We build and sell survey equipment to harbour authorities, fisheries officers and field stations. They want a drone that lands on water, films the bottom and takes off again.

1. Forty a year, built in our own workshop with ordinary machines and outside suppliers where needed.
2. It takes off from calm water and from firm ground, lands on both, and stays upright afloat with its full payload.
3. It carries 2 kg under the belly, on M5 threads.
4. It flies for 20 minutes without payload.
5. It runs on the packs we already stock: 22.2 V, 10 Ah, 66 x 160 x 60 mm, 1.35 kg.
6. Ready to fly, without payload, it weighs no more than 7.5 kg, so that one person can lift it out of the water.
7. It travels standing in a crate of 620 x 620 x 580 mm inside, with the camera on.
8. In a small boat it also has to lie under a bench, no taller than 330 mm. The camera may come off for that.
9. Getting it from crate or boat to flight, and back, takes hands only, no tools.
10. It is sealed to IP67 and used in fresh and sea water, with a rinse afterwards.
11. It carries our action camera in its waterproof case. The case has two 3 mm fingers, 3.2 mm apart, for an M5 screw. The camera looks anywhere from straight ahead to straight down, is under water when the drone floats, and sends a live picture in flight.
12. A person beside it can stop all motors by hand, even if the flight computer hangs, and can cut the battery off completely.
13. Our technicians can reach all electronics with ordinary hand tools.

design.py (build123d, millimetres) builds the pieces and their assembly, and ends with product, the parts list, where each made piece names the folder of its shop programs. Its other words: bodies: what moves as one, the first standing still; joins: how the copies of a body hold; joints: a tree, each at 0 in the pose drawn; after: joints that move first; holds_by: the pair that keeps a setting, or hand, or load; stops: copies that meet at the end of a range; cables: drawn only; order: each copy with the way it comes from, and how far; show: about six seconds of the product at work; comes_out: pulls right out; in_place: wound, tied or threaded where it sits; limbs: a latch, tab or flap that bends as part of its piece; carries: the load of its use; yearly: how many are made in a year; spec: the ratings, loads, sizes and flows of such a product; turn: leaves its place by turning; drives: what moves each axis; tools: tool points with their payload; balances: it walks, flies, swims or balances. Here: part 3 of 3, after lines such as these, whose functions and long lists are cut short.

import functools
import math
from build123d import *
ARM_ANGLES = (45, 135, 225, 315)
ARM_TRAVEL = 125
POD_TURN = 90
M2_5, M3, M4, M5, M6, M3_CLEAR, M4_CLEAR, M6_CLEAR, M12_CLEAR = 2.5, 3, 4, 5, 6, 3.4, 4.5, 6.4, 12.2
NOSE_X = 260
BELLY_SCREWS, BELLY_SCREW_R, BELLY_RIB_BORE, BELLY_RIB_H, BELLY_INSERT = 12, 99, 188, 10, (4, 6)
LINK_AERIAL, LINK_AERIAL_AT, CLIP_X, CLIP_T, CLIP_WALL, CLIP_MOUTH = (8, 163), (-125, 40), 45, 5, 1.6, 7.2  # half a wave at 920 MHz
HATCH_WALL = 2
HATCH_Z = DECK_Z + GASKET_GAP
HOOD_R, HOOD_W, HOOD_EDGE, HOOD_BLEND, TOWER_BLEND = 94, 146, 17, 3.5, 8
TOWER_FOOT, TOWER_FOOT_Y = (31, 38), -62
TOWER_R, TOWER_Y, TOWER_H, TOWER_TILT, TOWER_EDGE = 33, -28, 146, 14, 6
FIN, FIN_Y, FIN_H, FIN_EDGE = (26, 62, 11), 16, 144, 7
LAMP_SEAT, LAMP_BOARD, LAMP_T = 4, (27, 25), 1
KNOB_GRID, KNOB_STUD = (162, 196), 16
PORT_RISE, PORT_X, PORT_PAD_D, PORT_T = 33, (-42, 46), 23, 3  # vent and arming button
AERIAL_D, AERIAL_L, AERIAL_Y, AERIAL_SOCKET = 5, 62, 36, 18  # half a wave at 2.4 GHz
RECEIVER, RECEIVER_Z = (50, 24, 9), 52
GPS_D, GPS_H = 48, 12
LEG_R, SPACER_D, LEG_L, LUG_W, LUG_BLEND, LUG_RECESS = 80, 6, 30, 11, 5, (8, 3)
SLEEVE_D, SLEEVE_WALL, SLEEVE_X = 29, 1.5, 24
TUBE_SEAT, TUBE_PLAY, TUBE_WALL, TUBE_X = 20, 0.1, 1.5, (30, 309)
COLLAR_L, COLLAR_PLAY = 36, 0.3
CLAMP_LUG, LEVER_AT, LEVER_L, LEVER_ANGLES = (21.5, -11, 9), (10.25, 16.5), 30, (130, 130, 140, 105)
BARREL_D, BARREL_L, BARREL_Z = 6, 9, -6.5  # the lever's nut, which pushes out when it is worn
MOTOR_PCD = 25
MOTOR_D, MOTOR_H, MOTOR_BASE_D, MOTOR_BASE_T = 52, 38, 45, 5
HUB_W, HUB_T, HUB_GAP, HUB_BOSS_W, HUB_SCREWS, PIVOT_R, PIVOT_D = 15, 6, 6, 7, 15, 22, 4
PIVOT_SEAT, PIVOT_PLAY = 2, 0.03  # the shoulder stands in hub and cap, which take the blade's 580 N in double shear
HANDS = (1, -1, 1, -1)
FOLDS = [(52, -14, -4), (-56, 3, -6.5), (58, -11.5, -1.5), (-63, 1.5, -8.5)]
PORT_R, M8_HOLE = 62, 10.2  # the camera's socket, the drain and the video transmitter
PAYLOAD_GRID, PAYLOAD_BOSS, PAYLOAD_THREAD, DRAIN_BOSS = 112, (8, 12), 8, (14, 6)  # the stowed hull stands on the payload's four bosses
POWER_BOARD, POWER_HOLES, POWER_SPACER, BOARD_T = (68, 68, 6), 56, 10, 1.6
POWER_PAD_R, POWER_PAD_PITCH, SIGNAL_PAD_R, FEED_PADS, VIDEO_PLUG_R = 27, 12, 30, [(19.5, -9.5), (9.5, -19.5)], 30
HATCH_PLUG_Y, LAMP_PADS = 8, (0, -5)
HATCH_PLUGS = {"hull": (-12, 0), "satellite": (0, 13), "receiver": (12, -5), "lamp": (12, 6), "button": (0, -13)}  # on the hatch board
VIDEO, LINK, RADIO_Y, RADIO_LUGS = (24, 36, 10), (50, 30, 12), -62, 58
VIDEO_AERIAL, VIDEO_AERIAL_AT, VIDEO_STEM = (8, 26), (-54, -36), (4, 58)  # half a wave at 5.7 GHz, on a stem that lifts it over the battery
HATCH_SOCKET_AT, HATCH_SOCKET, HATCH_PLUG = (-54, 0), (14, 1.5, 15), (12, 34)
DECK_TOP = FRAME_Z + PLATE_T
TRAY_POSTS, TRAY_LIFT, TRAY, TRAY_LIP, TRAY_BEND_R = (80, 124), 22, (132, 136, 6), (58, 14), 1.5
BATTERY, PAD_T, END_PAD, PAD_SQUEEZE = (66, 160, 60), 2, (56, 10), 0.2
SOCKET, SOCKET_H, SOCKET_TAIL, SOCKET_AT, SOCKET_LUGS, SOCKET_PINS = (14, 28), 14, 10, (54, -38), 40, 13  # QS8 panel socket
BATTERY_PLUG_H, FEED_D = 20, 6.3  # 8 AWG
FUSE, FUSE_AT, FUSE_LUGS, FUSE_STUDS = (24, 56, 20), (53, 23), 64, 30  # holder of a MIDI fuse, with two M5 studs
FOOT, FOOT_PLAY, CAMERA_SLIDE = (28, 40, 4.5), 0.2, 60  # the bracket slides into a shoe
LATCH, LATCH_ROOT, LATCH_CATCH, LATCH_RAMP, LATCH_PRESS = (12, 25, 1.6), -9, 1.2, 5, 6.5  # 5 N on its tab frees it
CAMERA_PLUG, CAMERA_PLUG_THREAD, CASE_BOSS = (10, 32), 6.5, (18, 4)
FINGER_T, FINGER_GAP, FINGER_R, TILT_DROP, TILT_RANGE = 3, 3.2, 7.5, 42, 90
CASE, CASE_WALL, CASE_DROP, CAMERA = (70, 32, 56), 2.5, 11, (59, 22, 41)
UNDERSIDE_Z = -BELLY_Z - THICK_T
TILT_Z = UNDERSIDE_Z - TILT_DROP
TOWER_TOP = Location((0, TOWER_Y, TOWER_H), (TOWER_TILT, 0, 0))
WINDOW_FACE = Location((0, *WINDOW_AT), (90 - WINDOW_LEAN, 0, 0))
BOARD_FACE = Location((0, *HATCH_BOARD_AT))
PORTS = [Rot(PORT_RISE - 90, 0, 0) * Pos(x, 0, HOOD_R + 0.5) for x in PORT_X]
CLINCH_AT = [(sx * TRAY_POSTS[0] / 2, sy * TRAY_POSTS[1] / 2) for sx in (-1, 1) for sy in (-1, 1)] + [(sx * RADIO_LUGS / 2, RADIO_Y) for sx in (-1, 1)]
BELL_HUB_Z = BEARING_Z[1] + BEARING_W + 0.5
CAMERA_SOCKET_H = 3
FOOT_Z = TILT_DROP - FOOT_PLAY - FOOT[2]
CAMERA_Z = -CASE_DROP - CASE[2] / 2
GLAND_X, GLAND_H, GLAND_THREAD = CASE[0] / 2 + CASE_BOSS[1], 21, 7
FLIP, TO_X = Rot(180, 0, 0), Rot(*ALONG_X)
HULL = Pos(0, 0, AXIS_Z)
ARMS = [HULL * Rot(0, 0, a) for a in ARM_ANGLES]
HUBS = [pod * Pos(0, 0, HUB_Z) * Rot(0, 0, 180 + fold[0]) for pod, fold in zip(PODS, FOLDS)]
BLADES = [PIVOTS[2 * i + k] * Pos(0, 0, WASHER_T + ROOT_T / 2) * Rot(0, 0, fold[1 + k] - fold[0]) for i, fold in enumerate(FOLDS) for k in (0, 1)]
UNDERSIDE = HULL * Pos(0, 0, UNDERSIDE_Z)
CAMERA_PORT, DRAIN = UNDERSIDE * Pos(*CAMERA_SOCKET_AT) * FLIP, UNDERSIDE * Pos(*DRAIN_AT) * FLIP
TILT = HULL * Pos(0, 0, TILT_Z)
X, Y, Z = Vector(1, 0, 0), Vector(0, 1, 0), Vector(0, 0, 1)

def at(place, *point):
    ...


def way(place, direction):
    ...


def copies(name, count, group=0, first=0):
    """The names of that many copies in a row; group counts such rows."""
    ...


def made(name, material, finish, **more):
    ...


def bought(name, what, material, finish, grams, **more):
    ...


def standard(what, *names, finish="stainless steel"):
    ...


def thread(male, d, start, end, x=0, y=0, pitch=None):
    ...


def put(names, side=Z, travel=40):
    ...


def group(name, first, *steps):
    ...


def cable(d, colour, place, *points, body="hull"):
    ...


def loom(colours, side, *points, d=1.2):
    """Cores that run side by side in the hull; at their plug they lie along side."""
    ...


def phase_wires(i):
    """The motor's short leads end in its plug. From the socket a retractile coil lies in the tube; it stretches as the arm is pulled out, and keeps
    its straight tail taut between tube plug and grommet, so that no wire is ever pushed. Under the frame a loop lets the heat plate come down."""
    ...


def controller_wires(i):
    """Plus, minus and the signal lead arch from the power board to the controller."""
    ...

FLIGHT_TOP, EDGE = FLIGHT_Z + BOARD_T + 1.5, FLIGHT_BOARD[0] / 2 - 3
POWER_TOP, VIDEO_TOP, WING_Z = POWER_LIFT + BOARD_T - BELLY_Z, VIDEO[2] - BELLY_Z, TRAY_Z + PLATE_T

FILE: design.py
AERIAL_Z = HATCH_Z + FIN_H - HATCH_WALL - 1 - AERIAL_L
GPS_FOOT = TOWER_TOP * Pos(0, 0, -HATCH_WALL - GPS_H)
LAMP_BACK = Vector(at(WINDOW_FACE, *LAMP_PADS, -LAMP_SEAT - LAMP_T - 0.8)) + Z * HATCH_Z
BUTTON_BACK = Vector(at(PORTS[1], 0, 0, -16)) + Z * HATCH_Z
FEEDS = [Vector(*p).rotate(Axis.Z, ARM_ANGLES[0]) for p in FEED_PADS]


def battery_wires():
    """Soldered to the power board on the bench. Their loops are 150 longer than the taut way: they are joined to fuse and socket above the deck."""
    (x, y), plug_top, cups, studs, loop = SOCKET_AT, WING_Z + SOCKET_H + BATTERY_PLUG_H, WING_Z - SOCKET_TAIL + 2, WING_Z + 4, 140
    plus, minus, fuse_x = y + SOCKET_PINS / 2, y - SOCKET_PINS / 2, FUSE_AT[0] + FUSE[0] / 2
    wires = [cable(FEED_D, colour, HULL, ((BATTERY[0] / 2, pin, plug_top + 21), X), ((x, pin, plug_top), -Z)) for colour, pin in (("red", plus), ("black", minus))]
    fuse_in, fuse_out = (FUSE_AT[1] + side * FUSE_STUDS / 2 for side in (-1, 1))
    wires.append(cable(FEED_D, "red", HULL, ((x + SOCKET[0] / 2, plus, cups), X), ((fuse_x + 19, (plus + fuse_in) / 2, (cups + studs) / 2 - 2), (0, 1, 0.3)), ((fuse_x, fuse_in, studs), -X)))
    for colour, side, start, pad in (("red", 1, (fuse_x, fuse_out, studs), FEEDS[0]), ("black", -1, (x + SOCKET[0] / 2, minus, cups), FEEDS[1])):
        wires.append(cable(FEED_D, colour, HULL, (start, X), ((98, side * 38, (start[2] + 26) / 2), (1, 0, (26 - start[2]) / 45)), ((loop, side * 34, 26), X), ((loop + 27, side * 31, -1), -Z),
                           ((loop, side * 28, -28), -X), ((pad.X + 20, side * 10, -28), (-1, -side * 0.15, 0)), ((pad.X, pad.Y, POWER_TOP), -Z)))
    return wires


def hull_wires():
    """Harness, video coax and the hatch socket's lead have loops too: each is plugged in the hand, before belly or tray is screwed on."""
    socket_x, plug_end = HATCH_SOCKET_AT[0], UNDERSIDE_Z - CAMERA_SOCKET_H - CAMERA_PLUG[1]
    gland, case_z = GLAND_X + GLAND_H, TILT_Z + CAMERA_Z
    return [
        cable(4, "white", HULL, ((0, 0, POWER_TOP), Z), ((0, 0, -41), Z), ((0, 14, -27), Y), ((10, LEG_R, -27), Y), ((10, 130, -27), Y), ((8, 161, 4), Z),
              ((4, 130, 35), -Y), ((0, EDGE, FLIGHT_TOP), -Y)),
        *loom(("red", "black"), Y, ((-VIDEO_PLUG_R, 0, POWER_TOP), Z), ((-42, 0, POWER_TOP + 12), -X), ((-54, 0, VIDEO_TOP), -Z)),
        *loom(("red", "yellow", "green", "black"), X, ((0, -EDGE, FLIGHT_TOP), -Y), ((0, RADIO_Y + LINK[1] / 2, DECK_TOP + 9), -Y)),
        cable(2, "brown", HULL, ((0, RADIO_Y - LINK[1] / 2, DECK_TOP + 7), -Y), ((0, LINK_AERIAL_AT[0] + LINK_AERIAL[0] / 2, LINK_AERIAL_AT[1]), -Y)),
        cable(2, "brown", HULL, ((-66, -4, VIDEO_TOP), Z), ((-78, -14, -36), (-1, -0.5, 0)), ((-135, -26, -30), -X), ((-165, -30, 0), Z), ((-135, -34, 30), X),
              ((VIDEO_AERIAL_AT[0] - M6 / 2, VIDEO_AERIAL_AT[1], WING_Z - 8), X)),
        cable(4.5, "grey", HULL, ((socket_x, 0, WING_Z - HATCH_SOCKET[2]), -Z), ((socket_x, 0, 10), -Z), ((socket_x - 17, 0, -7), -X), ((-115, 4, -7), -X), ((-136, 9, 14), Z),
              ((-115, 14, 35), X), ((socket_x, 13, 35), X), ((-EDGE, HATCH_PLUG_Y, FLIGHT_TOP), X)),
        cable(3.5, "black", HULL, ((PORT_R, 0, UNDERSIDE_Z + 12), Z), ((PORT_R - 2, -12, -38), -Y), ((42, -48, -41), (-1, -1, 0)), ((0, -PORT_R - 2, -41), -X),
              ((-42, -48, -41), (-1, 1, 0)), ((-54, -24, -38), Y), ((-56, -12, VIDEO_TOP), -Z)),
        cable(3.5, "black", HULL, ((CASE[0] / 2, 0, case_z), X, "camera"), ((gland + 4, 0, case_z), X, "camera"), ((gland + 24, -8, case_z - 10), (1, -0.5, -0.2), "camera"),
              ((gland + 38, -14, case_z + 6), Z, "camera plug"), ((PORT_R + 14, -5, plug_end - 17), (-1, 0.4, 0.2), "camera plug"), ((PORT_R, 0, plug_end), Z, "camera plug")),
    ]


def hatch_wires():
    """One lead with a push-pull plug joins hatch and hull; it lets the hatch rise 110, and the plug is then in reach. The rest stays in the hatch."""
    plugs = {name: Vector(at(BOARD_FACE * FLIP, *place, BOARD_T)) + Z * HATCH_Z for name, place in HATCH_PLUGS.items()}
    x, plug_top, low = HATCH_SOCKET_AT[0], WING_Z + HATCH_SOCKET[1] + HATCH_PLUG[1], plugs["hull"].Z - 16
    receiver = Vector(HOOD_W / 2 - HATCH_WALL - RECEIVER[2], 0, HATCH_Z + RECEIVER_Z)
    button = Vector(way(PORTS[1], Z))
    return [
        cable(4.5, "grey", HULL, ((x, 0, plug_top), Z), ((x - 1, 14, low - 32), Y), ((x - 4, 44, low - 32), Y), ((x - 3, 60, low - 16), Z), ((x, 44, low), -Y),
              ((x + 24, plugs["hull"].Y, low), X), (plugs["hull"], Z)),
        cable(4, "black", HULL, (plugs["satellite"], -Z), (plugs["satellite"] - Y * 14 - Z * 14, -Y), (plugs["satellite"] - Y * 28, Z),
              (Vector(at(GPS_FOOT, 0, 0, 0)) + Z * HATCH_Z, way(GPS_FOOT, Z))),
        *loom(("red", "white", "yellow", "black"), Y, (plugs["receiver"], -Z), (plugs["receiver"] + X * 14 - Z * 14, X), (receiver + Y * 10, X)),
        cable(1.4, "brown", HULL, (receiver + Vector(4, RECEIVER[0] / 2, 6), Y), ((54, AERIAL_Y + 2, low + 4), -X), ((14, AERIAL_Y, low + 6), -X), ((0, AERIAL_Y, AERIAL_Z), Z)),
        *loom(("red", "black"), Y, (plugs["lamp"], -Z), ((24, -8, low), (1, -1, 0)), ((44, -45, low - 5), -Y), ((46, -72, low - 25), (0, -0.6, -1)),
              ((32, LAMP_BACK.Y, LAMP_BACK.Z), -X), (LAMP_BACK, -X)),
        *loom(("blue", "black"), X, (plugs["button"], -Z), ((14, 30, low - 4), (1, 0.5, -0.2)), ((PORT_X[1], 44, BUTTON_BACK.Z - 6), (0, 1, -0.5)), (BUTTON_BACK, button)),
    ]


def arm_steps(i):
    """Builds the clamp and the arm with its pod aside, slides them in behind a cord that draws the lead, and fits the stop from inside.
    The head comes off its tube again with three screws and one plug."""
    n, out, left = i + 1, Vector(way(ARMS[i], X)), Vector(way(ARMS[i], Y))
    motor = [f"Motor base-{n}", f"Motor stator-{n}", *copies("Motor bearing", 2, i), f"Motor shaft-{n}", f"Motor bell-{n}"]
    return [
        group(f"clamp {n}", f"Arm clamp-{n}", put(f"Wiper-{n}", -out), put(f"Arm O-ring-{n}", -out), put(f"Slide bush-{n}", -out),
              put(f"Barrel nut-{n}", out), put(f"Clamp lever-{n}")),
        put(f"@clamp {n}", out),
        group(f"socket {n}", f"Motor socket-{n}", put(f"Wire bung-{n}", -out)),
        group(f"tube {n}", f"Arm tube-{n}", put(f"Tube plug-{n}", -out), put(f"@socket {n}", out, 60)),
        group(f"float {n}", f"Float-{n}", put(f"Float peg-{n}")),
        group(f"pod {n}", f"Motor mount-{n}", put(f"Cage spider-{n}"), put(f"Lead bush-{n}", -Z), put(f"Motor seat-{n}"), put(motor), put(copies("Motor screw", 4, i), -Z),
              put(f"Motor plug-{n}", -out, 60), put(f"@tube {n}", -out, 60), put(f"Locating screw-{n}"), put(copies("Pinch screw", 2, i), -left),
              put(copies("Cage post", 4, i), -Z), put(copies("Post screw", 4, i), Z, 60), put(f"Cage ring-{n}", -Z), put(f"@float {n}", -Z, 70),
              put(f"Half ring-{2 * n - 1}", out, 60), put(f"Half ring-{2 * n}", -out, 60), put(copies("Ring spacer", 2, 2 * i), left),
              put(copies("Ring spacer", 2, 2 * i + 1), -left), put(copies("Ring screw", 4, i), -Z)),
        put(f"@pod {n}", out, 260),
        {"put": [f"Stop collar-{n}"], "path": [list(out * -(TUBE_X[0] + COLLAR_L / 2)), list(Z * 100)]},
        put(f"Guide bush-{n}", Z, 80), put(f"Guide screw-{n}", Z, 80),
        {"put": [f"Sleeve grommet-{n}"], "path": [list(out * -(SLEEVE_X + 2)), list(Z * 100)]},
    ]


def propeller_steps(i):
    return [put(f"Propeller hub-{i + 1}"), put(copies("Blade washer", 2, i)), *(put(name) for name in blades(i)), put(copies("Wave washer", 2, i)),
            put(f"Hub cap-{i + 1}"), put(copies("Hub screw", 2, i)), put(copies("Pivot screw", 2, i))]


def blades(i):
    return copies("Blade CCW" if HANDS[i] > 0 else "Blade CW", 2, i // 2)


def opening(i, k):
    """The turn that takes a blade from its folded place to its flying one."""
    return (FOLDS[i][0] + 180 * k - FOLDS[i][1 + k] + 180) % 360 - 180


FOLD_STOP, FOLD_NEST = (133, 128), 1
ALU, MARINE_ALU = "aluminium 6061-T6", "aluminium 5052-H32"
BLACK, GREY = "black anodised", "#7b7e7d paint"
MOTOR = "brushless outrunner motor 4216, 350 KV, 22.2 V 780 W, potted, with two sealed stainless bearings"
CASED_CAMERA = "action camera in a waterproof case with an M12 cable port, 5 V 3 W"
M8_SOCKET = "circular connector M8 A, 4 pins, panel, front mount, with sealing ring, IP67, 30 V, 3 A"
PUSH_PULL = "keyed push-pull circular panel socket M12 x 1, 10 pins, 2 A"
STEM_AERIAL = "stem dipole aerial 5.7 GHz, panel mount, with its nut"
PORT_THREAD = {"threads": [thread(True, 12, 0, -9)]}
FOUR = range(4)

product = {
    "name": "Amphibious water-landing quadcopter",
    "yearly": 40,
    "pieces": {
        **made("Upper hull", "ASA", GREY), **made("Lower hull", "ASA", GREY), **made("Hatch", "PA12", GREY),
        **made("Seam band", "PA12", "grey plastic"), **made("Hatch rim", "PA12", "grey plastic"), **made("Camera bracket", "PA12", "black plastic"),
        **made("Hatch gasket", "foam", "black foam"), **made("Battery pad", "foam", "black foam"), **made("End pad", "foam", "black foam"),
        **made("Belly ring", "ASA", "grey plastic"), **made("Camera shoe", "PA12", "black plastic"), **made("Window", "acrylic", "#2b2d2e plastic"),

        **made("Lower plate", ALU, BLACK), **made("Upper plate", ALU, BLACK), **made("Sleeve block", ALU, "anodised aluminium"),
        **made("Guide sleeve", ALU, "anodised aluminium"), **made("Heat plate", MARINE_ALU, "anodised aluminium"), **made("Battery tray", MARINE_ALU, BLACK),
        **made("Arm clamp", ALU, BLACK), **made("Slide bush", "acetal (POM)", "white plastic"), **made("Stop collar", "acetal (POM)", "white plastic"),
        **made("Wiper", "rubber NBR", "black rubber"), **made("Wire bung", "silicone", "red rubber"),
        **made("Arm tube", ALU, BLACK), **made("Tube plug", ALU, "anodised aluminium"), **made("Motor mount", ALU, BLACK), **made("Motor seat", ALU, BLACK),
        **made("Cage spider", ALU, BLACK), **made("Cage ring", ALU, BLACK), **made("Cage post", ALU, BLACK), **made("Ring spacer", ALU, BLACK),
        **made("Half ring", ALU, BLACK), **made("Board carrier", "stainless steel 304", "stainless steel"),
        **made("Float", "HDPE", "#e6e5df plastic"), **made("Float peg", "HDPE", "black plastic"),
        **made("Propeller hub", ALU, BLACK), **made("Hub cap", ALU, BLACK),
        **made("Power board", "FR4", "green"), **made("Flight board", "FR4", "green"), **made("Lamp board", "FR4", "green"), **made("Hatch board", "FR4", "green"),
        **bought("Motor base", MOTOR, "aluminium 6061", BLACK, 24,
                 threads=[thread(False, M3, 0, MOTOR_BASE_T, *at(p, 0, 0)[:2]) for p in PolarLocations(MOTOR_PCD / 2, 4, 45)]),
        **bought("Motor stator", MOTOR, "copper on silicon steel", "copper", 96),
        **bought("Motor bearing", MOTOR, "stainless steel 440C", "stainless steel", 2.2),
        **bought("Motor shaft", MOTOR, "stainless steel 420", "stainless steel", 7),
        **bought("Motor bell", MOTOR, "aluminium and steel", BLACK, 70,
                 threads=[thread(False, M3, MOTOR_H, BELL_HUB_Z, side * HUB_SCREWS / 2) for side in (1, -1)]),
        **bought("Blade CCW", "folding propeller blade 17 x 7, anticlockwise, balanced", "carbon-filled nylon", "#26282b plastic", 14.5),
        **bought("Blade CW", "folding propeller blade 17 x 7, clockwise, balanced", "carbon-filled nylon", "#26282b plastic", 14.5),
        **bought("Pivot screw", "shoulder screw 4 x 10, M3, stainless", "stainless steel 316", "blackened steel", 1.9, threads=[thread(True, M3, 0, PIVOT_SEAT - HUB_T)]),
        **bought("Speed controller", "brushless speed controller 6S 40 A, 60 A peak, potted, on an aluminium base", "aluminium", BLACK, 26),
        **bought("Video transmitter", "video transmitter 5.7 GHz, 12 V 4 W, cased", "aluminium", "anodised aluminium", 16),
        **bought("Data link", "data link radio 920 MHz, 5 V 1 W, cased", "ABS", "grey plastic", 24),
        **bought("Control receiver", "control receiver 2.4 GHz, 5 V 0.3 W, cased, with a serial output and a pulse output that holds its last value without signal", "ABS", "black plastic", 12),
        **bought("Satellite receiver", "satellite receiver with compass, 5 V 0.4 W", "ABS", "black plastic", 28),
        **bought("Aerial", "coaxial sleeve dipole aerial 2.4 GHz", "PVC", "black plastic", 3),
        **bought("Link aerial", "centre-fed dipole aerial 920 MHz", "PVC", "black plastic", 9),
        **bought("Video aerial", STEM_AERIAL, "brass, nickel plated", "black plastic", 8, threads=[thread(True, M6, 0, -10, pitch=0.75)]),
        **bought("Aerial nut", STEM_AERIAL, "brass, nickel plated", "nickel", 0.5, threads=[thread(False, M6, 0, 2, pitch=0.75)]),
        **bought("Battery", "lithium polymer battery pack 6S 22.2 V 10000 mAh 25C, with protection board and thermistor", "lithium polymer", "blue plastic", 1350),
        **bought("Battery plug", "QS8-S anti-spark battery plug, 150 A, 250 A in bursts", "PA6", "black plastic", 21),
        **bought("Battery socket", "QS8 panel socket, 150 A, 250 A in bursts", "PA6", "black plastic", 22),
        **bought("Main fuse", "bolt-down fuse MIDI 125 A 32 V, in its screw-down holder with two M5 studs and snap cover", "PA6", "black plastic", 42),
        **bought("Motor plug", "keyed sealed motor plug, 3 poles, 40 A, IP67, flanged", "PA6", "black plastic", 5),
        **bought("Motor socket", "keyed sealed motor socket, 3 poles, 40 A, IP67, moulded on a retractile lead of 3 x 16 AWG", "PA6", "black plastic", 6),
        **bought("Hatch socket", PUSH_PULL, "PA6", "black plastic", 5, threads=[thread(True, 12, 0, -9, pitch=1)]),
        **bought("Hatch socket nut", PUSH_PULL, "brass, nickel plated", "nickel", 1.2, threads=[thread(False, 12, 0, 2.5, pitch=1)]),
        **bought("Hatch plug", "keyed push-pull circular plug, 10 pins, 2 A", "PA6", "grey plastic", 6),
        **bought("Camera socket", M8_SOCKET, "brass, nickel plated", "nickel", 6.3,
                 threads=[thread(True, 10, 0, -12, pitch=0.75), thread(False, 8, CAMERA_SOCKET_H, CAMERA_SOCKET_H - CAMERA_PLUG_THREAD - 0.5, pitch=1)]),
        **bought("Camera socket nut", M8_SOCKET, "brass, nickel plated", "nickel", 1, threads=[thread(False, 10, 0, 2.5, pitch=0.75)]),
        **bought("Camera plug", "circular cable plug M8 A, 4 pins, straight, IP67, 30 V, 3 A", "PA6", "black plastic", 6, threads=[thread(True, 8, 0, -CAMERA_PLUG_THREAD, pitch=1)]),
        **bought("Battery strap", "hook-and-loop battery strap 20 x 300", "fabric", "black fabric", 5),
        **bought("Camera", CASED_CAMERA, "ABS", "dark grey plastic", 88),
        **bought("Camera case", CASED_CAMERA, "PC", "clear", 82,
                 threads=[{**thread(False, 12, 0, 0), "from": [GLAND_X, 0, CAMERA_Z], "to": [GLAND_X - GLAND_THREAD - 1, 0, CAMERA_Z]}]),
        **bought("Thumb screw", "action-camera thumb screw M5 x 20", "stainless steel 316", "black plastic", 8, threads=[thread(True, 5, 0, -20)]),
        **bought("Hatch knob", "wing knob M4 x 16, nylon on a stainless stud", "stainless steel 316", "black plastic", 2.9, threads=[thread(True, M4, 0, -KNOB_STUD)]),
        **bought("Clamp lever", "miniature clamping lever M4 x 20, 30 long, nylon on a stainless stud", "stainless steel 316", "black plastic", 9,
                 threads=[thread(True, M4, 0, CLAMP_LUG[1] - CLAMP_LUG[2])]),
        **bought("Lead bush", "flanged nylon cable bushing for an 8 mm hole, 7 long", "PA6", "black plastic", 0.2),
        **bought("Barrel nut", "barrel nut M4, 6 x 9, slotted, stainless", "stainless steel 316", "stainless steel", 1.3, threads=[thread(False, M4, BARREL_D / 2, -BARREL_D / 2)]),
        **bought("Sleeve grommet", "split rubber cable grommet for a 26 mm bore, grips 5 to 6 mm", "rubber EPDM", "black rubber", 4.5),
        **bought("Guide bush", "aluminium round spacer M4 x 5, plain, outside 7", "aluminium 6061", "plain aluminium", 0.5),
        **bought("Wave washer", "light wave spring washer 4.3 x 9, 0.15 thick, 0.9 free, 25 N at 0.6", "stainless spring steel 301", "stainless steel", 0.1),
        **bought("Short stud", "weld stud M3 x 10, ISO 13918 PT, aluminium AlMg3", MARINE_ALU, "anodised aluminium", 0.2, threads=[thread(True, M3, 2, 10)]),
        **bought("Long stud", "weld stud M3 x 20, ISO 13918 PT, aluminium AlMg3", MARINE_ALU, "anodised aluminium", 0.4, threads=[thread(True, M3, 2, 20)]),
        **bought("Payload boss", "tapped weld stud M5, 8 x 12, ISO 13918 IT, aluminium AlMg3", MARINE_ALU, "anodised aluminium", 1.2,
                 threads=[thread(False, M5, PAYLOAD_BOSS[1], PAYLOAD_BOSS[1] - PAYLOAD_THREAD)]),
        **bought("Drain boss", "round weld nut M6, 14 x 6, aluminium AlMg3", MARINE_ALU, "anodised aluminium", 2, threads=[thread(False, M6, 0, DRAIN_BOSS[1])]),
        **bought("Drain screw", "sealing screw M6 x 8, button head with an O-ring under it, stainless", "stainless steel 316", "stainless steel", 3, threads=[thread(True, M6, 0, -8)]),
        **bought("Shoe nut", "nylon-insert nut M3, aluminium, anodised", "aluminium 6061", BLACK, 0.15, threads=[thread(False, M3, 0, 2.4)]),
        **bought("Damper", "hollow silicone damping ball 11 x 7, 0.6 N/mm, for 6 mm holes", "silicone", "blue rubber", 0.5),
        **bought("Carrier spacer", "aluminium round spacer M3 x 4, plain, outside 6", "aluminium 6061", "plain aluminium", 0.2),
        **bought("Frame leg", "aluminium round spacer M3 x 30, threaded, outside 6", "aluminium 6061", "plain aluminium", 1.8,
                 threads=[thread(False, M3, 0, LEG_L / 2), thread(False, M3, LEG_L, LEG_L / 2)]),
        **bought("Tray post", "hexagon standoff M3 x 22, male-female, aluminium", "aluminium 6061", BLACK, 1.4,
                 threads=[thread(True, M3, 0, -6), thread(False, M3, TRAY_LIFT, TRAY_LIFT - 9)]),
        **bought("Board spacer", "aluminium round spacer M3 x 10, plain, outside 6", "aluminium 6061", "plain aluminium", 0.5),
        **bought("Cable gland", "cable gland M12 x 1.5, cable 3.5 to 7 mm, nylon, IP68, with sealing ring", "PA6", "black plastic", 4, threads=[thread(True, 12, 0, -GLAND_THREAD)]),
        **bought("Vent", "membrane vent M12 x 1.5, IP68, with sealing ring", "PA6", "black plastic", 2, **PORT_THREAD),
        **bought("Membrane", "self-adhesive membrane vent 10 mm on a polyester carrier, IP67, 30 ml/min at 70 mbar", "PET", GREY, 0.03),
        **bought("Arming button", "sealed latching push button M12, IP67, 24 V 0.1 A", "PA6", "black plastic", 5, **PORT_THREAD),
        **bought("Port nut", "locknut M12 x 1.5, nylon", "PA6", "black plastic", 1, threads=[thread(False, 12, 0, 5)]),
        "Arm O-ring": {"bought": "ORING 20x2", "material": "rubber NBR"}, "Rim insert": {"bought": "INSERT M4x8"}, "Shoe washer": {"bought": "NYLON M3"},
        "Belly O-ring": {"bought": "ORING 180x3", "material": "rubber NBR"}, "Belly insert": {"bought": "INSERT M3x6"}, "Blade washer": {"bought": "NYLON M4"},
        **standard("CLINCH M3", "Clinch nut"), **standard("ISO10511 M3", "Lock nut"), **standard("ISO4032 M5", "Thumb nut"), **standard("ISO7089 M3", "Washer"),
        **standard("ISO7380 M2.5x4", "Locating screw"), **standard("ISO7380 M3x6", "Radio screw"), **standard("ISO2338 2x6", "Sleeve dowel"),
        **standard("TAPPING 2.9x9.5", "Tapping screw"), **standard("ISO7380 M3x10", "Socket screw", "Fuse screw"),
        **standard("ISO7380 M3x8", "Block screw", "Leg screw", "Tray screw", "Post screw", "Belly screw", "Board screw"),
        **standard("ISO7380 M3x12", "Foot screw"), **standard("ISO7380 M3x20", "Hub screw"), **standard("ISO7380 M3x25", "Ring screw"),
        **standard("ISO4762 M3x12", "Pinch screw"), **standard("ISO4762 M3x20", "Motor screw"), **standard("ISO4762 M4x10", "Guide screw"),
    },
    "bodies": {
        "hull": ["Lower hull-1"],
        **{f"arm {i + 1}": [name for piece, count in (
            ("Arm tube", 1), ("Stop collar", 1), ("Tube plug", 1), ("Guide bush", 1), ("Guide screw", 1), ("Wire bung", 1),
            ("Motor socket", 1), ("Motor plug", 1), ("Motor mount", 1), ("Pinch screw", 2),
            ("Locating screw", 1), ("Cage spider", 1), ("Lead bush", 1), ("Motor seat", 1), ("Motor base", 1), ("Motor stator", 1), ("Motor bearing", 2), ("Motor screw", 4),
            ("Cage post", 4), ("Post screw", 4), ("Cage ring", 1), ("Half ring", 2), ("Ring spacer", 4), ("Ring screw", 4), ("Float", 1), ("Float peg", 1))
            for name in copies(piece, count, i)] for i in FOUR},
        **{f"rotor {i + 1}": [name for piece, count in (
            ("Motor bell", 1), ("Motor shaft", 1), ("Propeller hub", 1), ("Hub cap", 1), ("Hub screw", 2), ("Blade washer", 2), ("Wave washer", 2), ("Pivot screw", 2))
            for name in copies(piece, count, i)] for i in FOUR},
        **{f"blade {i + 1}{'ab'[k]}": [blades(i)[k]] for i in FOUR for k in (0, 1)},
        "camera bracket": ["Camera bracket-1", "Thumb screw-1", "Thumb nut-1"],
        "camera": ["Camera case-1", "Camera-1", "Cable gland-1"],
        "camera plug": ["Camera plug-1"],
    },
    # Every screw in a tapped hole or insert goes in with medium threadlocker, except knobs, levers and thumb screw; it is not listed
    # Outside the hull each stainless screw and nut is bedded in barrier compound, and the aluminium that stands in water is hard anodised.
    "joins": [
        *[[name, "Lower hull-1", "glue"] for name in ("Upper hull-1", "Belly ring-1")],
        *[[name, "Upper hull-1", "glue"] for name in ("Hatch rim-1", "Hatch gasket-1")],
        *[[name, "Battery tray-1", "glue"] for name in ("Battery pad-1", *copies("End pad", 2))],
        *[[name, "Hatch-1", "glue"] for name in (*copies("Window", 2), *copies("Membrane", 2), "Lamp board-1", "Satellite receiver-1", "Aerial-1")],
        ["Hatch board-1", "Hatch-1", "glue"],  # a bead of silicone round the barometer's shaft
        ["Link aerial-1", "Hatch rim-1", "snap"],
        *[[name, plate, "snap"] for name in copies("Damper", 4) for plate in ("Upper plate-1", "Board carrier-1")],
        ["Thumb nut-1", "Camera bracket-1", "glue"],
        ["Video transmitter-1", "Heat plate-1", "glue"],  # thermal tape, which peels off
        ["Control receiver-1", "Hatch-1", "glue"],  # foam tape
        *[[f"{name} plug-1", f"{name} socket-1", "press"] for name in ("Battery", "Hatch")],  # held by contacts or latch and pulled by hand
        *[[name, "Battery-1", "tie"] for name in copies("Battery strap", 2)],  # hook and loop, through the tray's slots
        *[[name, "Hatch rim-1", "press"] for name in copies("Rim insert", 4)],  # knurled and set hot
        *[[name, "Belly ring-1", "press"] for name in copies("Belly insert", BELLY_SCREWS)],  # knurled and set hot
        *[[name, "Upper plate-1", "press"] for name in copies("Clinch nut", len(CLINCH_AT))],
        *[[name, "Heat plate-1", "weld"] for name in copies("Short stud", 12) + copies("Long stud", 4) + copies("Payload boss", 4) + ["Drain boss-1"]],
        *[[f"Sleeve dowel-{i + 1}", f"Sleeve block-{2 * i + 1}", "press"] for i in FOUR],
        *[[f"Sleeve block-{k + 1}", f"Guide sleeve-{k // 2 + 1}", "glue"] for k in range(8)],
        *[[f"Seam band-{i + 1}", hull, "glue"] for i in FOUR for hull in ("Upper hull-1", "Lower hull-1")],
        *[[f"{a}-{i + 1}", f"{b}-{i + 1}", how] for i in FOUR for a, b, how in (
            ("Seam band", "Guide sleeve", "glue"), ("Arm clamp", "Guide sleeve", "glue"), ("Slide bush", "Arm clamp", "snap"),
            ("Sleeve grommet", "Guide sleeve", "press"), ("Tube plug", "Arm tube", "glue"), ("Wire bung", "Arm tube", "press"),
            ("Motor socket", "Wire bung", "press"), ("Motor plug", "Motor socket", "press"),
            ("Motor mount", "Arm tube", "clamp"), ("Lead bush", "Motor mount", "glue"), ("Float peg", "Float", "weld"))],
    ],
    # A blade swings 130 degrees each side of its flying place; its range here ends where it meets the other, folded blade
    "joints": [
        *[{"name": f"arm {i + 1}", "type": "turn-slide", "on": "hull", "moves": f"arm {i + 1}", "at": at(ARMS[i], NOSE_X, 0, 0), "axis": way(ARMS[i], X),
           "range": {"slide": [0, ARM_TRAVEL], "turn": [0, POD_TURN]}, "after": {f"rotor {i + 1}": -50},
           "holds_by": [f"Arm clamp-{i + 1}", f"Arm tube-{i + 1}"]} for i in FOUR],
        *[{"name": f"rotor {i + 1}", "type": "hinge", "on": f"arm {i + 1}", "moves": f"rotor {i + 1}", "at": at(HUBS[i], 0, 0, 0), "axis": list(Z)} for i in FOUR],
        *[{"name": f"blade {i + 1}{'ab'[k]}", "type": "hinge", "on": f"rotor {i + 1}", "moves": f"blade {i + 1}{'ab'[k]}",
           "at": at(BLADES[2 * i + k], 0, 0, 0), "axis": list(Z), "after": {f"arm {i + 1}.slide": ARM_TRAVEL},
           "range": sorted(math.copysign(1, opening(i, k)) * v for v in (-FOLD_NEST, abs(opening(i, k)) + FOLD_STOP[k])),
           "holds_by": [f"Wave washer-{2 * i + k + 1}", blades(i)[k]]} for i in FOUR for k in (0, 1)],
        {"name": "camera plug", "type": "screw", "on": "hull", "moves": "camera plug", "at": at(CAMERA_PORT, 0, 0, 0), "axis": list(-Z), "pitch": 1,
         "range": [0, 360 * (CAMERA_PLUG_THREAD + 0.5)], "comes_out": True},
        {"name": "camera slide", "type": "slide", "on": "hull", "moves": "camera bracket", "at": at(TILT, 0, 0, FOOT_Z), "axis": list(Y), "range": [0, CAMERA_SLIDE],
         "comes_out": True, "after": {"camera latch": LATCH_PRESS}, "holds_by": ["Camera bracket-1", "Camera shoe-1"]},
        {"name": "camera tilt", "type": "hinge", "on": "camera bracket", "moves": "camera", "at": at(TILT, 0, 0, 0), "axis": list(-X), "range": [0, TILT_RANGE],
         "holds_by": ["Camera bracket-1", "Camera case-1"]},
    ],
    "limbs": [{"name": "camera latch", "of": "Camera bracket-1", "at": at(TILT, 0, LATCH_ROOT, FOOT_Z + LATCH[2] / 2), "axis": list(-X), "range": [0, LATCH_PRESS],
               "box": [[-LATCH[0] / 2 - 0.5, LATCH_ROOT - LATCH[1] - 1, FOOT_Z - 2], [LATCH[0] / 2 + 0.5, LATCH_ROOT, FOOT_Z + 2]]}],
    "stops": [
        {"joint": "camera slide", "at": 0, "between": ["Camera bracket-1", "Camera shoe-1"]},
        *[{"joint": f"arm {i + 1}.{move}", "at": end, "between": [f"Guide screw-{i + 1}", f"Guide sleeve-{i + 1}"]}
          for i in FOUR for move, ends in (("slide", (0, ARM_TRAVEL)), ("turn", (0, POD_TURN))) for end in ends],
        *[{"joint": "camera tilt", "at": end, "between": ["Camera case-1", "Camera bracket-1"]} for end in (0, TILT_RANGE)],
    ],
    # 350 rpm/V gives 0.027 N m an ampere: 20 A rated, 33 A peak. A rotor lifts 15 N at 4,350 rpm and 0.3 N m, and 34 N at 6,500 rpm and 0.66 N m.
    "drives": [{"joint": f"rotor {i + 1}", "by": [f"Motor stator-{i + 1}", f"Motor bell-{i + 1}"], "rated": 0.55, "peak": 0.9, "speed": 39000} for i in FOUR],
    "tools": [{"on": "Payload boss-1", "at": at(UNDERSIDE, 0, 0, -PAYLOAD_BOSS[1]), "payload_kg": 2}],
    "carries": [{"on": copies("Payload boss", 4), "newtons": 20}],
    "balances": True,
    # 22.2 V, 30 A in hover, 105 A at full thrust and 132 A at the drives' peak: battery > 150 A plug and socket > 125 A fuse > two 8 AWG leads > power board >
    #   14 AWG pairs > four 40 A speed controllers > three 16 AWG phases through each arm > socket and plug > motors. These are sensorless: no brakes or encoders.
    #   A 3 A fuse on the board feeds both regulators. Bullet plugs at the controllers, the boards' small plugs and the cable ties are not drawn
    # 5 V, 2 A: regulator on the power board > eight-way harness > flight board (its own 3.3 V) > data link, and the ten-way hatch lead >
    #   hatch board (its own 3.3 V, barometer) > satellite receiver, control receiver, lamp, arming button.
    # 12 V, 2 A: regulator on the power board > video transmitter > M8 socket and plug > camera, with 5 V out and the video back.
    # Throttle: processor > AND gates > harness > power board > a signal lead to each controller.
    # Stop: the arming button, while latched in, holds the AND gates open. Let out, or with its wire broken or the hatch unplugged, it cuts all four throttles
    #   past the processor. A watchdog resets a hung processor, which drops them too. Pulling the battery plug isolates everything.
    #   The handset's stop switch breaks the button's line: control receiver's pulse output (yellow) > timer and flip-flop on the hatch board, shut at power-up.
    "cables": [*(wire for i in FOUR for wire in phase_wires(i) + controller_wires(i)), *battery_wires(), *hull_wires(), *hatch_wires()],
    "order": [
        {"put": ["Lower hull-1"]},
        group("ring", "Belly ring-1", put(copies("Belly insert", BELLY_SCREWS), -Z)), put("@ring", Z, 80),
        group("deck", "Upper plate-1", put(copies("Clinch nut", len(CLINCH_AT)), -Z)),
        group("frame", "Lower plate-1", put(copies("Frame leg", 4), -Z), put(copies("Leg screw", 4)), put(copies("Sleeve block", 8)),
              put(copies("Block screw", 16), -Z, 50), put("@deck"), put(copies("Block screw", 16, 1)),
              *(put(f"{name}-{i + 1}", way(ARMS[i], X), 260) for name in ("Guide sleeve", "Seam band") for i in FOUR), put(copies("Sleeve dowel", 4), -Z)),
        put("@frame", Z, 100),
        put(copies("Washer", 4), -Z), put(copies("Foot screw", 4), -Z),
        group("rim", "Hatch rim-1", put(copies("Rim insert", 4)), put("Link aerial-1", Y, 20)),
        group("top", "Upper hull-1", put("@rim", -Z, 90)), put("@top", Z, 60),
        *(step for i in FOUR for step in arm_steps(i)),
        group("belly", "Heat plate-1", put(copies("Short stud", 8) + copies("Long stud", 4)), put(copies("Short stud", 4, first=8) + copies("Payload boss", 4), -Z),
              put("Drain boss-1", -Z), put("Drain screw-1", -Z), put("Camera socket-1", -Z), put("Camera socket nut-1"),
              put("Camera shoe-1", -Z), put(copies("Shoe washer", 4), -Z), put(copies("Shoe nut", 4), -Z),
              put(copies("Speed controller", 4)), put(copies("Washer", 8, first=4)), put(copies("Lock nut", 8)),
              put("Video transmitter-1"), put(copies("Board spacer", 4)), put("Power board-1"), put(copies("Lock nut", 4, first=8))),
        put("Belly O-ring-1", -Z), put("@belly", -Z), put(copies("Belly screw", BELLY_SCREWS), -Z),
        put("Data link-1", Z, 70), put(copies("Radio screw", 2), Z, 70), put(copies("Damper", 4), Z, 70), put("Board carrier-1", Z, 70),
        put(copies("Carrier spacer", 4), Z, 70), put("Flight board-1", Z, 70), put(copies("Board screw", 4), Z, 70), put(copies("Tray post", 4), Z, 70),
        group("tray", "Battery tray-1", put("Battery socket-1", X), put("Main fuse-1"), put(copies("Socket screw", 2) + copies("Fuse screw", 2)),
              put(copies("Lock nut", 4, first=12), -Z), put(["Hatch socket-1", "Video aerial-1"]), put(["Hatch socket nut-1", "Aerial nut-1"], -Z),
              put("Battery pad-1"), put(copies("End pad", 2))),
        put("@tray", Z, 70), put(copies("Tray screw", 4), Z, 70), put("Battery-1", Z, 70),
        {"put": copies("Battery strap", 2), "in_place": "tied"}, put(["Battery plug-1", "Hatch plug-1"]),
        group("camera", "Camera bracket-1", put(["Camera case-1", "Camera-1"], -Z), put("Cable gland-1", X), put("Thumb nut-1", -X), put("Thumb screw-1", X)),
        put("@camera", Y, CAMERA_SLIDE), put("Camera plug-1", -Z, 20),
        group("hatch", "Hatch-1", put(copies("Window", 2), way(WINDOW_FACE, Z)), put("Lamp board-1", way(WINDOW_FACE, -Z)),
              put("Satellite receiver-1", (0, TOWER_FOOT_Y - TOWER_Y, -TOWER_H), 160), put("Aerial-1", -Z, 150), put("Control receiver-1", -X, 20),
              put("Hatch board-1", -Z, 90), put(copies("Tapping screw", 4), -Z, 90), put("Membrane-1", -X), put("Membrane-2", X),
              put(["Vent-1", "Arming button-1"], way(PORTS[0], Z)), put(copies("Port nut", 2), way(PORTS[0], -Z))),
        put("Hatch gasket-1", Z, 60), put("@hatch", Z, 70), put(copies("Hatch knob", 4)),
        *(step for i in FOUR for step in propeller_steps(i)),
    ],
    "show": [
        {"move": {f"rotor {i + 1}": -50 for i in FOUR}, "seconds": 0.4},
        {"move": {f"arm {i + 1}.turn": 78 for i in FOUR}, "seconds": 0.8},
        {"move": {f"arm {i + 1}.turn": 0 for i in FOUR}, "seconds": 0.7},
        {"move": {f"arm {i + 1}.slide": ARM_TRAVEL for i in FOUR}, "seconds": 0.9},
        {"move": {f"blade {i + 1}{'ab'[k]}": opening(i, k) for i in FOUR for k in (0, 1)}, "seconds": 0.8},
        {"light": True, "seconds": 0.2},
        {"move": {**{f"rotor {i + 1}": 2160 * HANDS[i] for i in FOUR}, "camera tilt": TILT_RANGE}, "seconds": 2.8, "steady": True},
    ],
    "spec": {"size": [550, 550, 520], "grams": 6100, "volts": 22.2, "watts": 620, "run_hours": 0.33, "ip": 67,  # the belly lies under water
             "mates": [["Payload boss-1", "M5"]]},
}
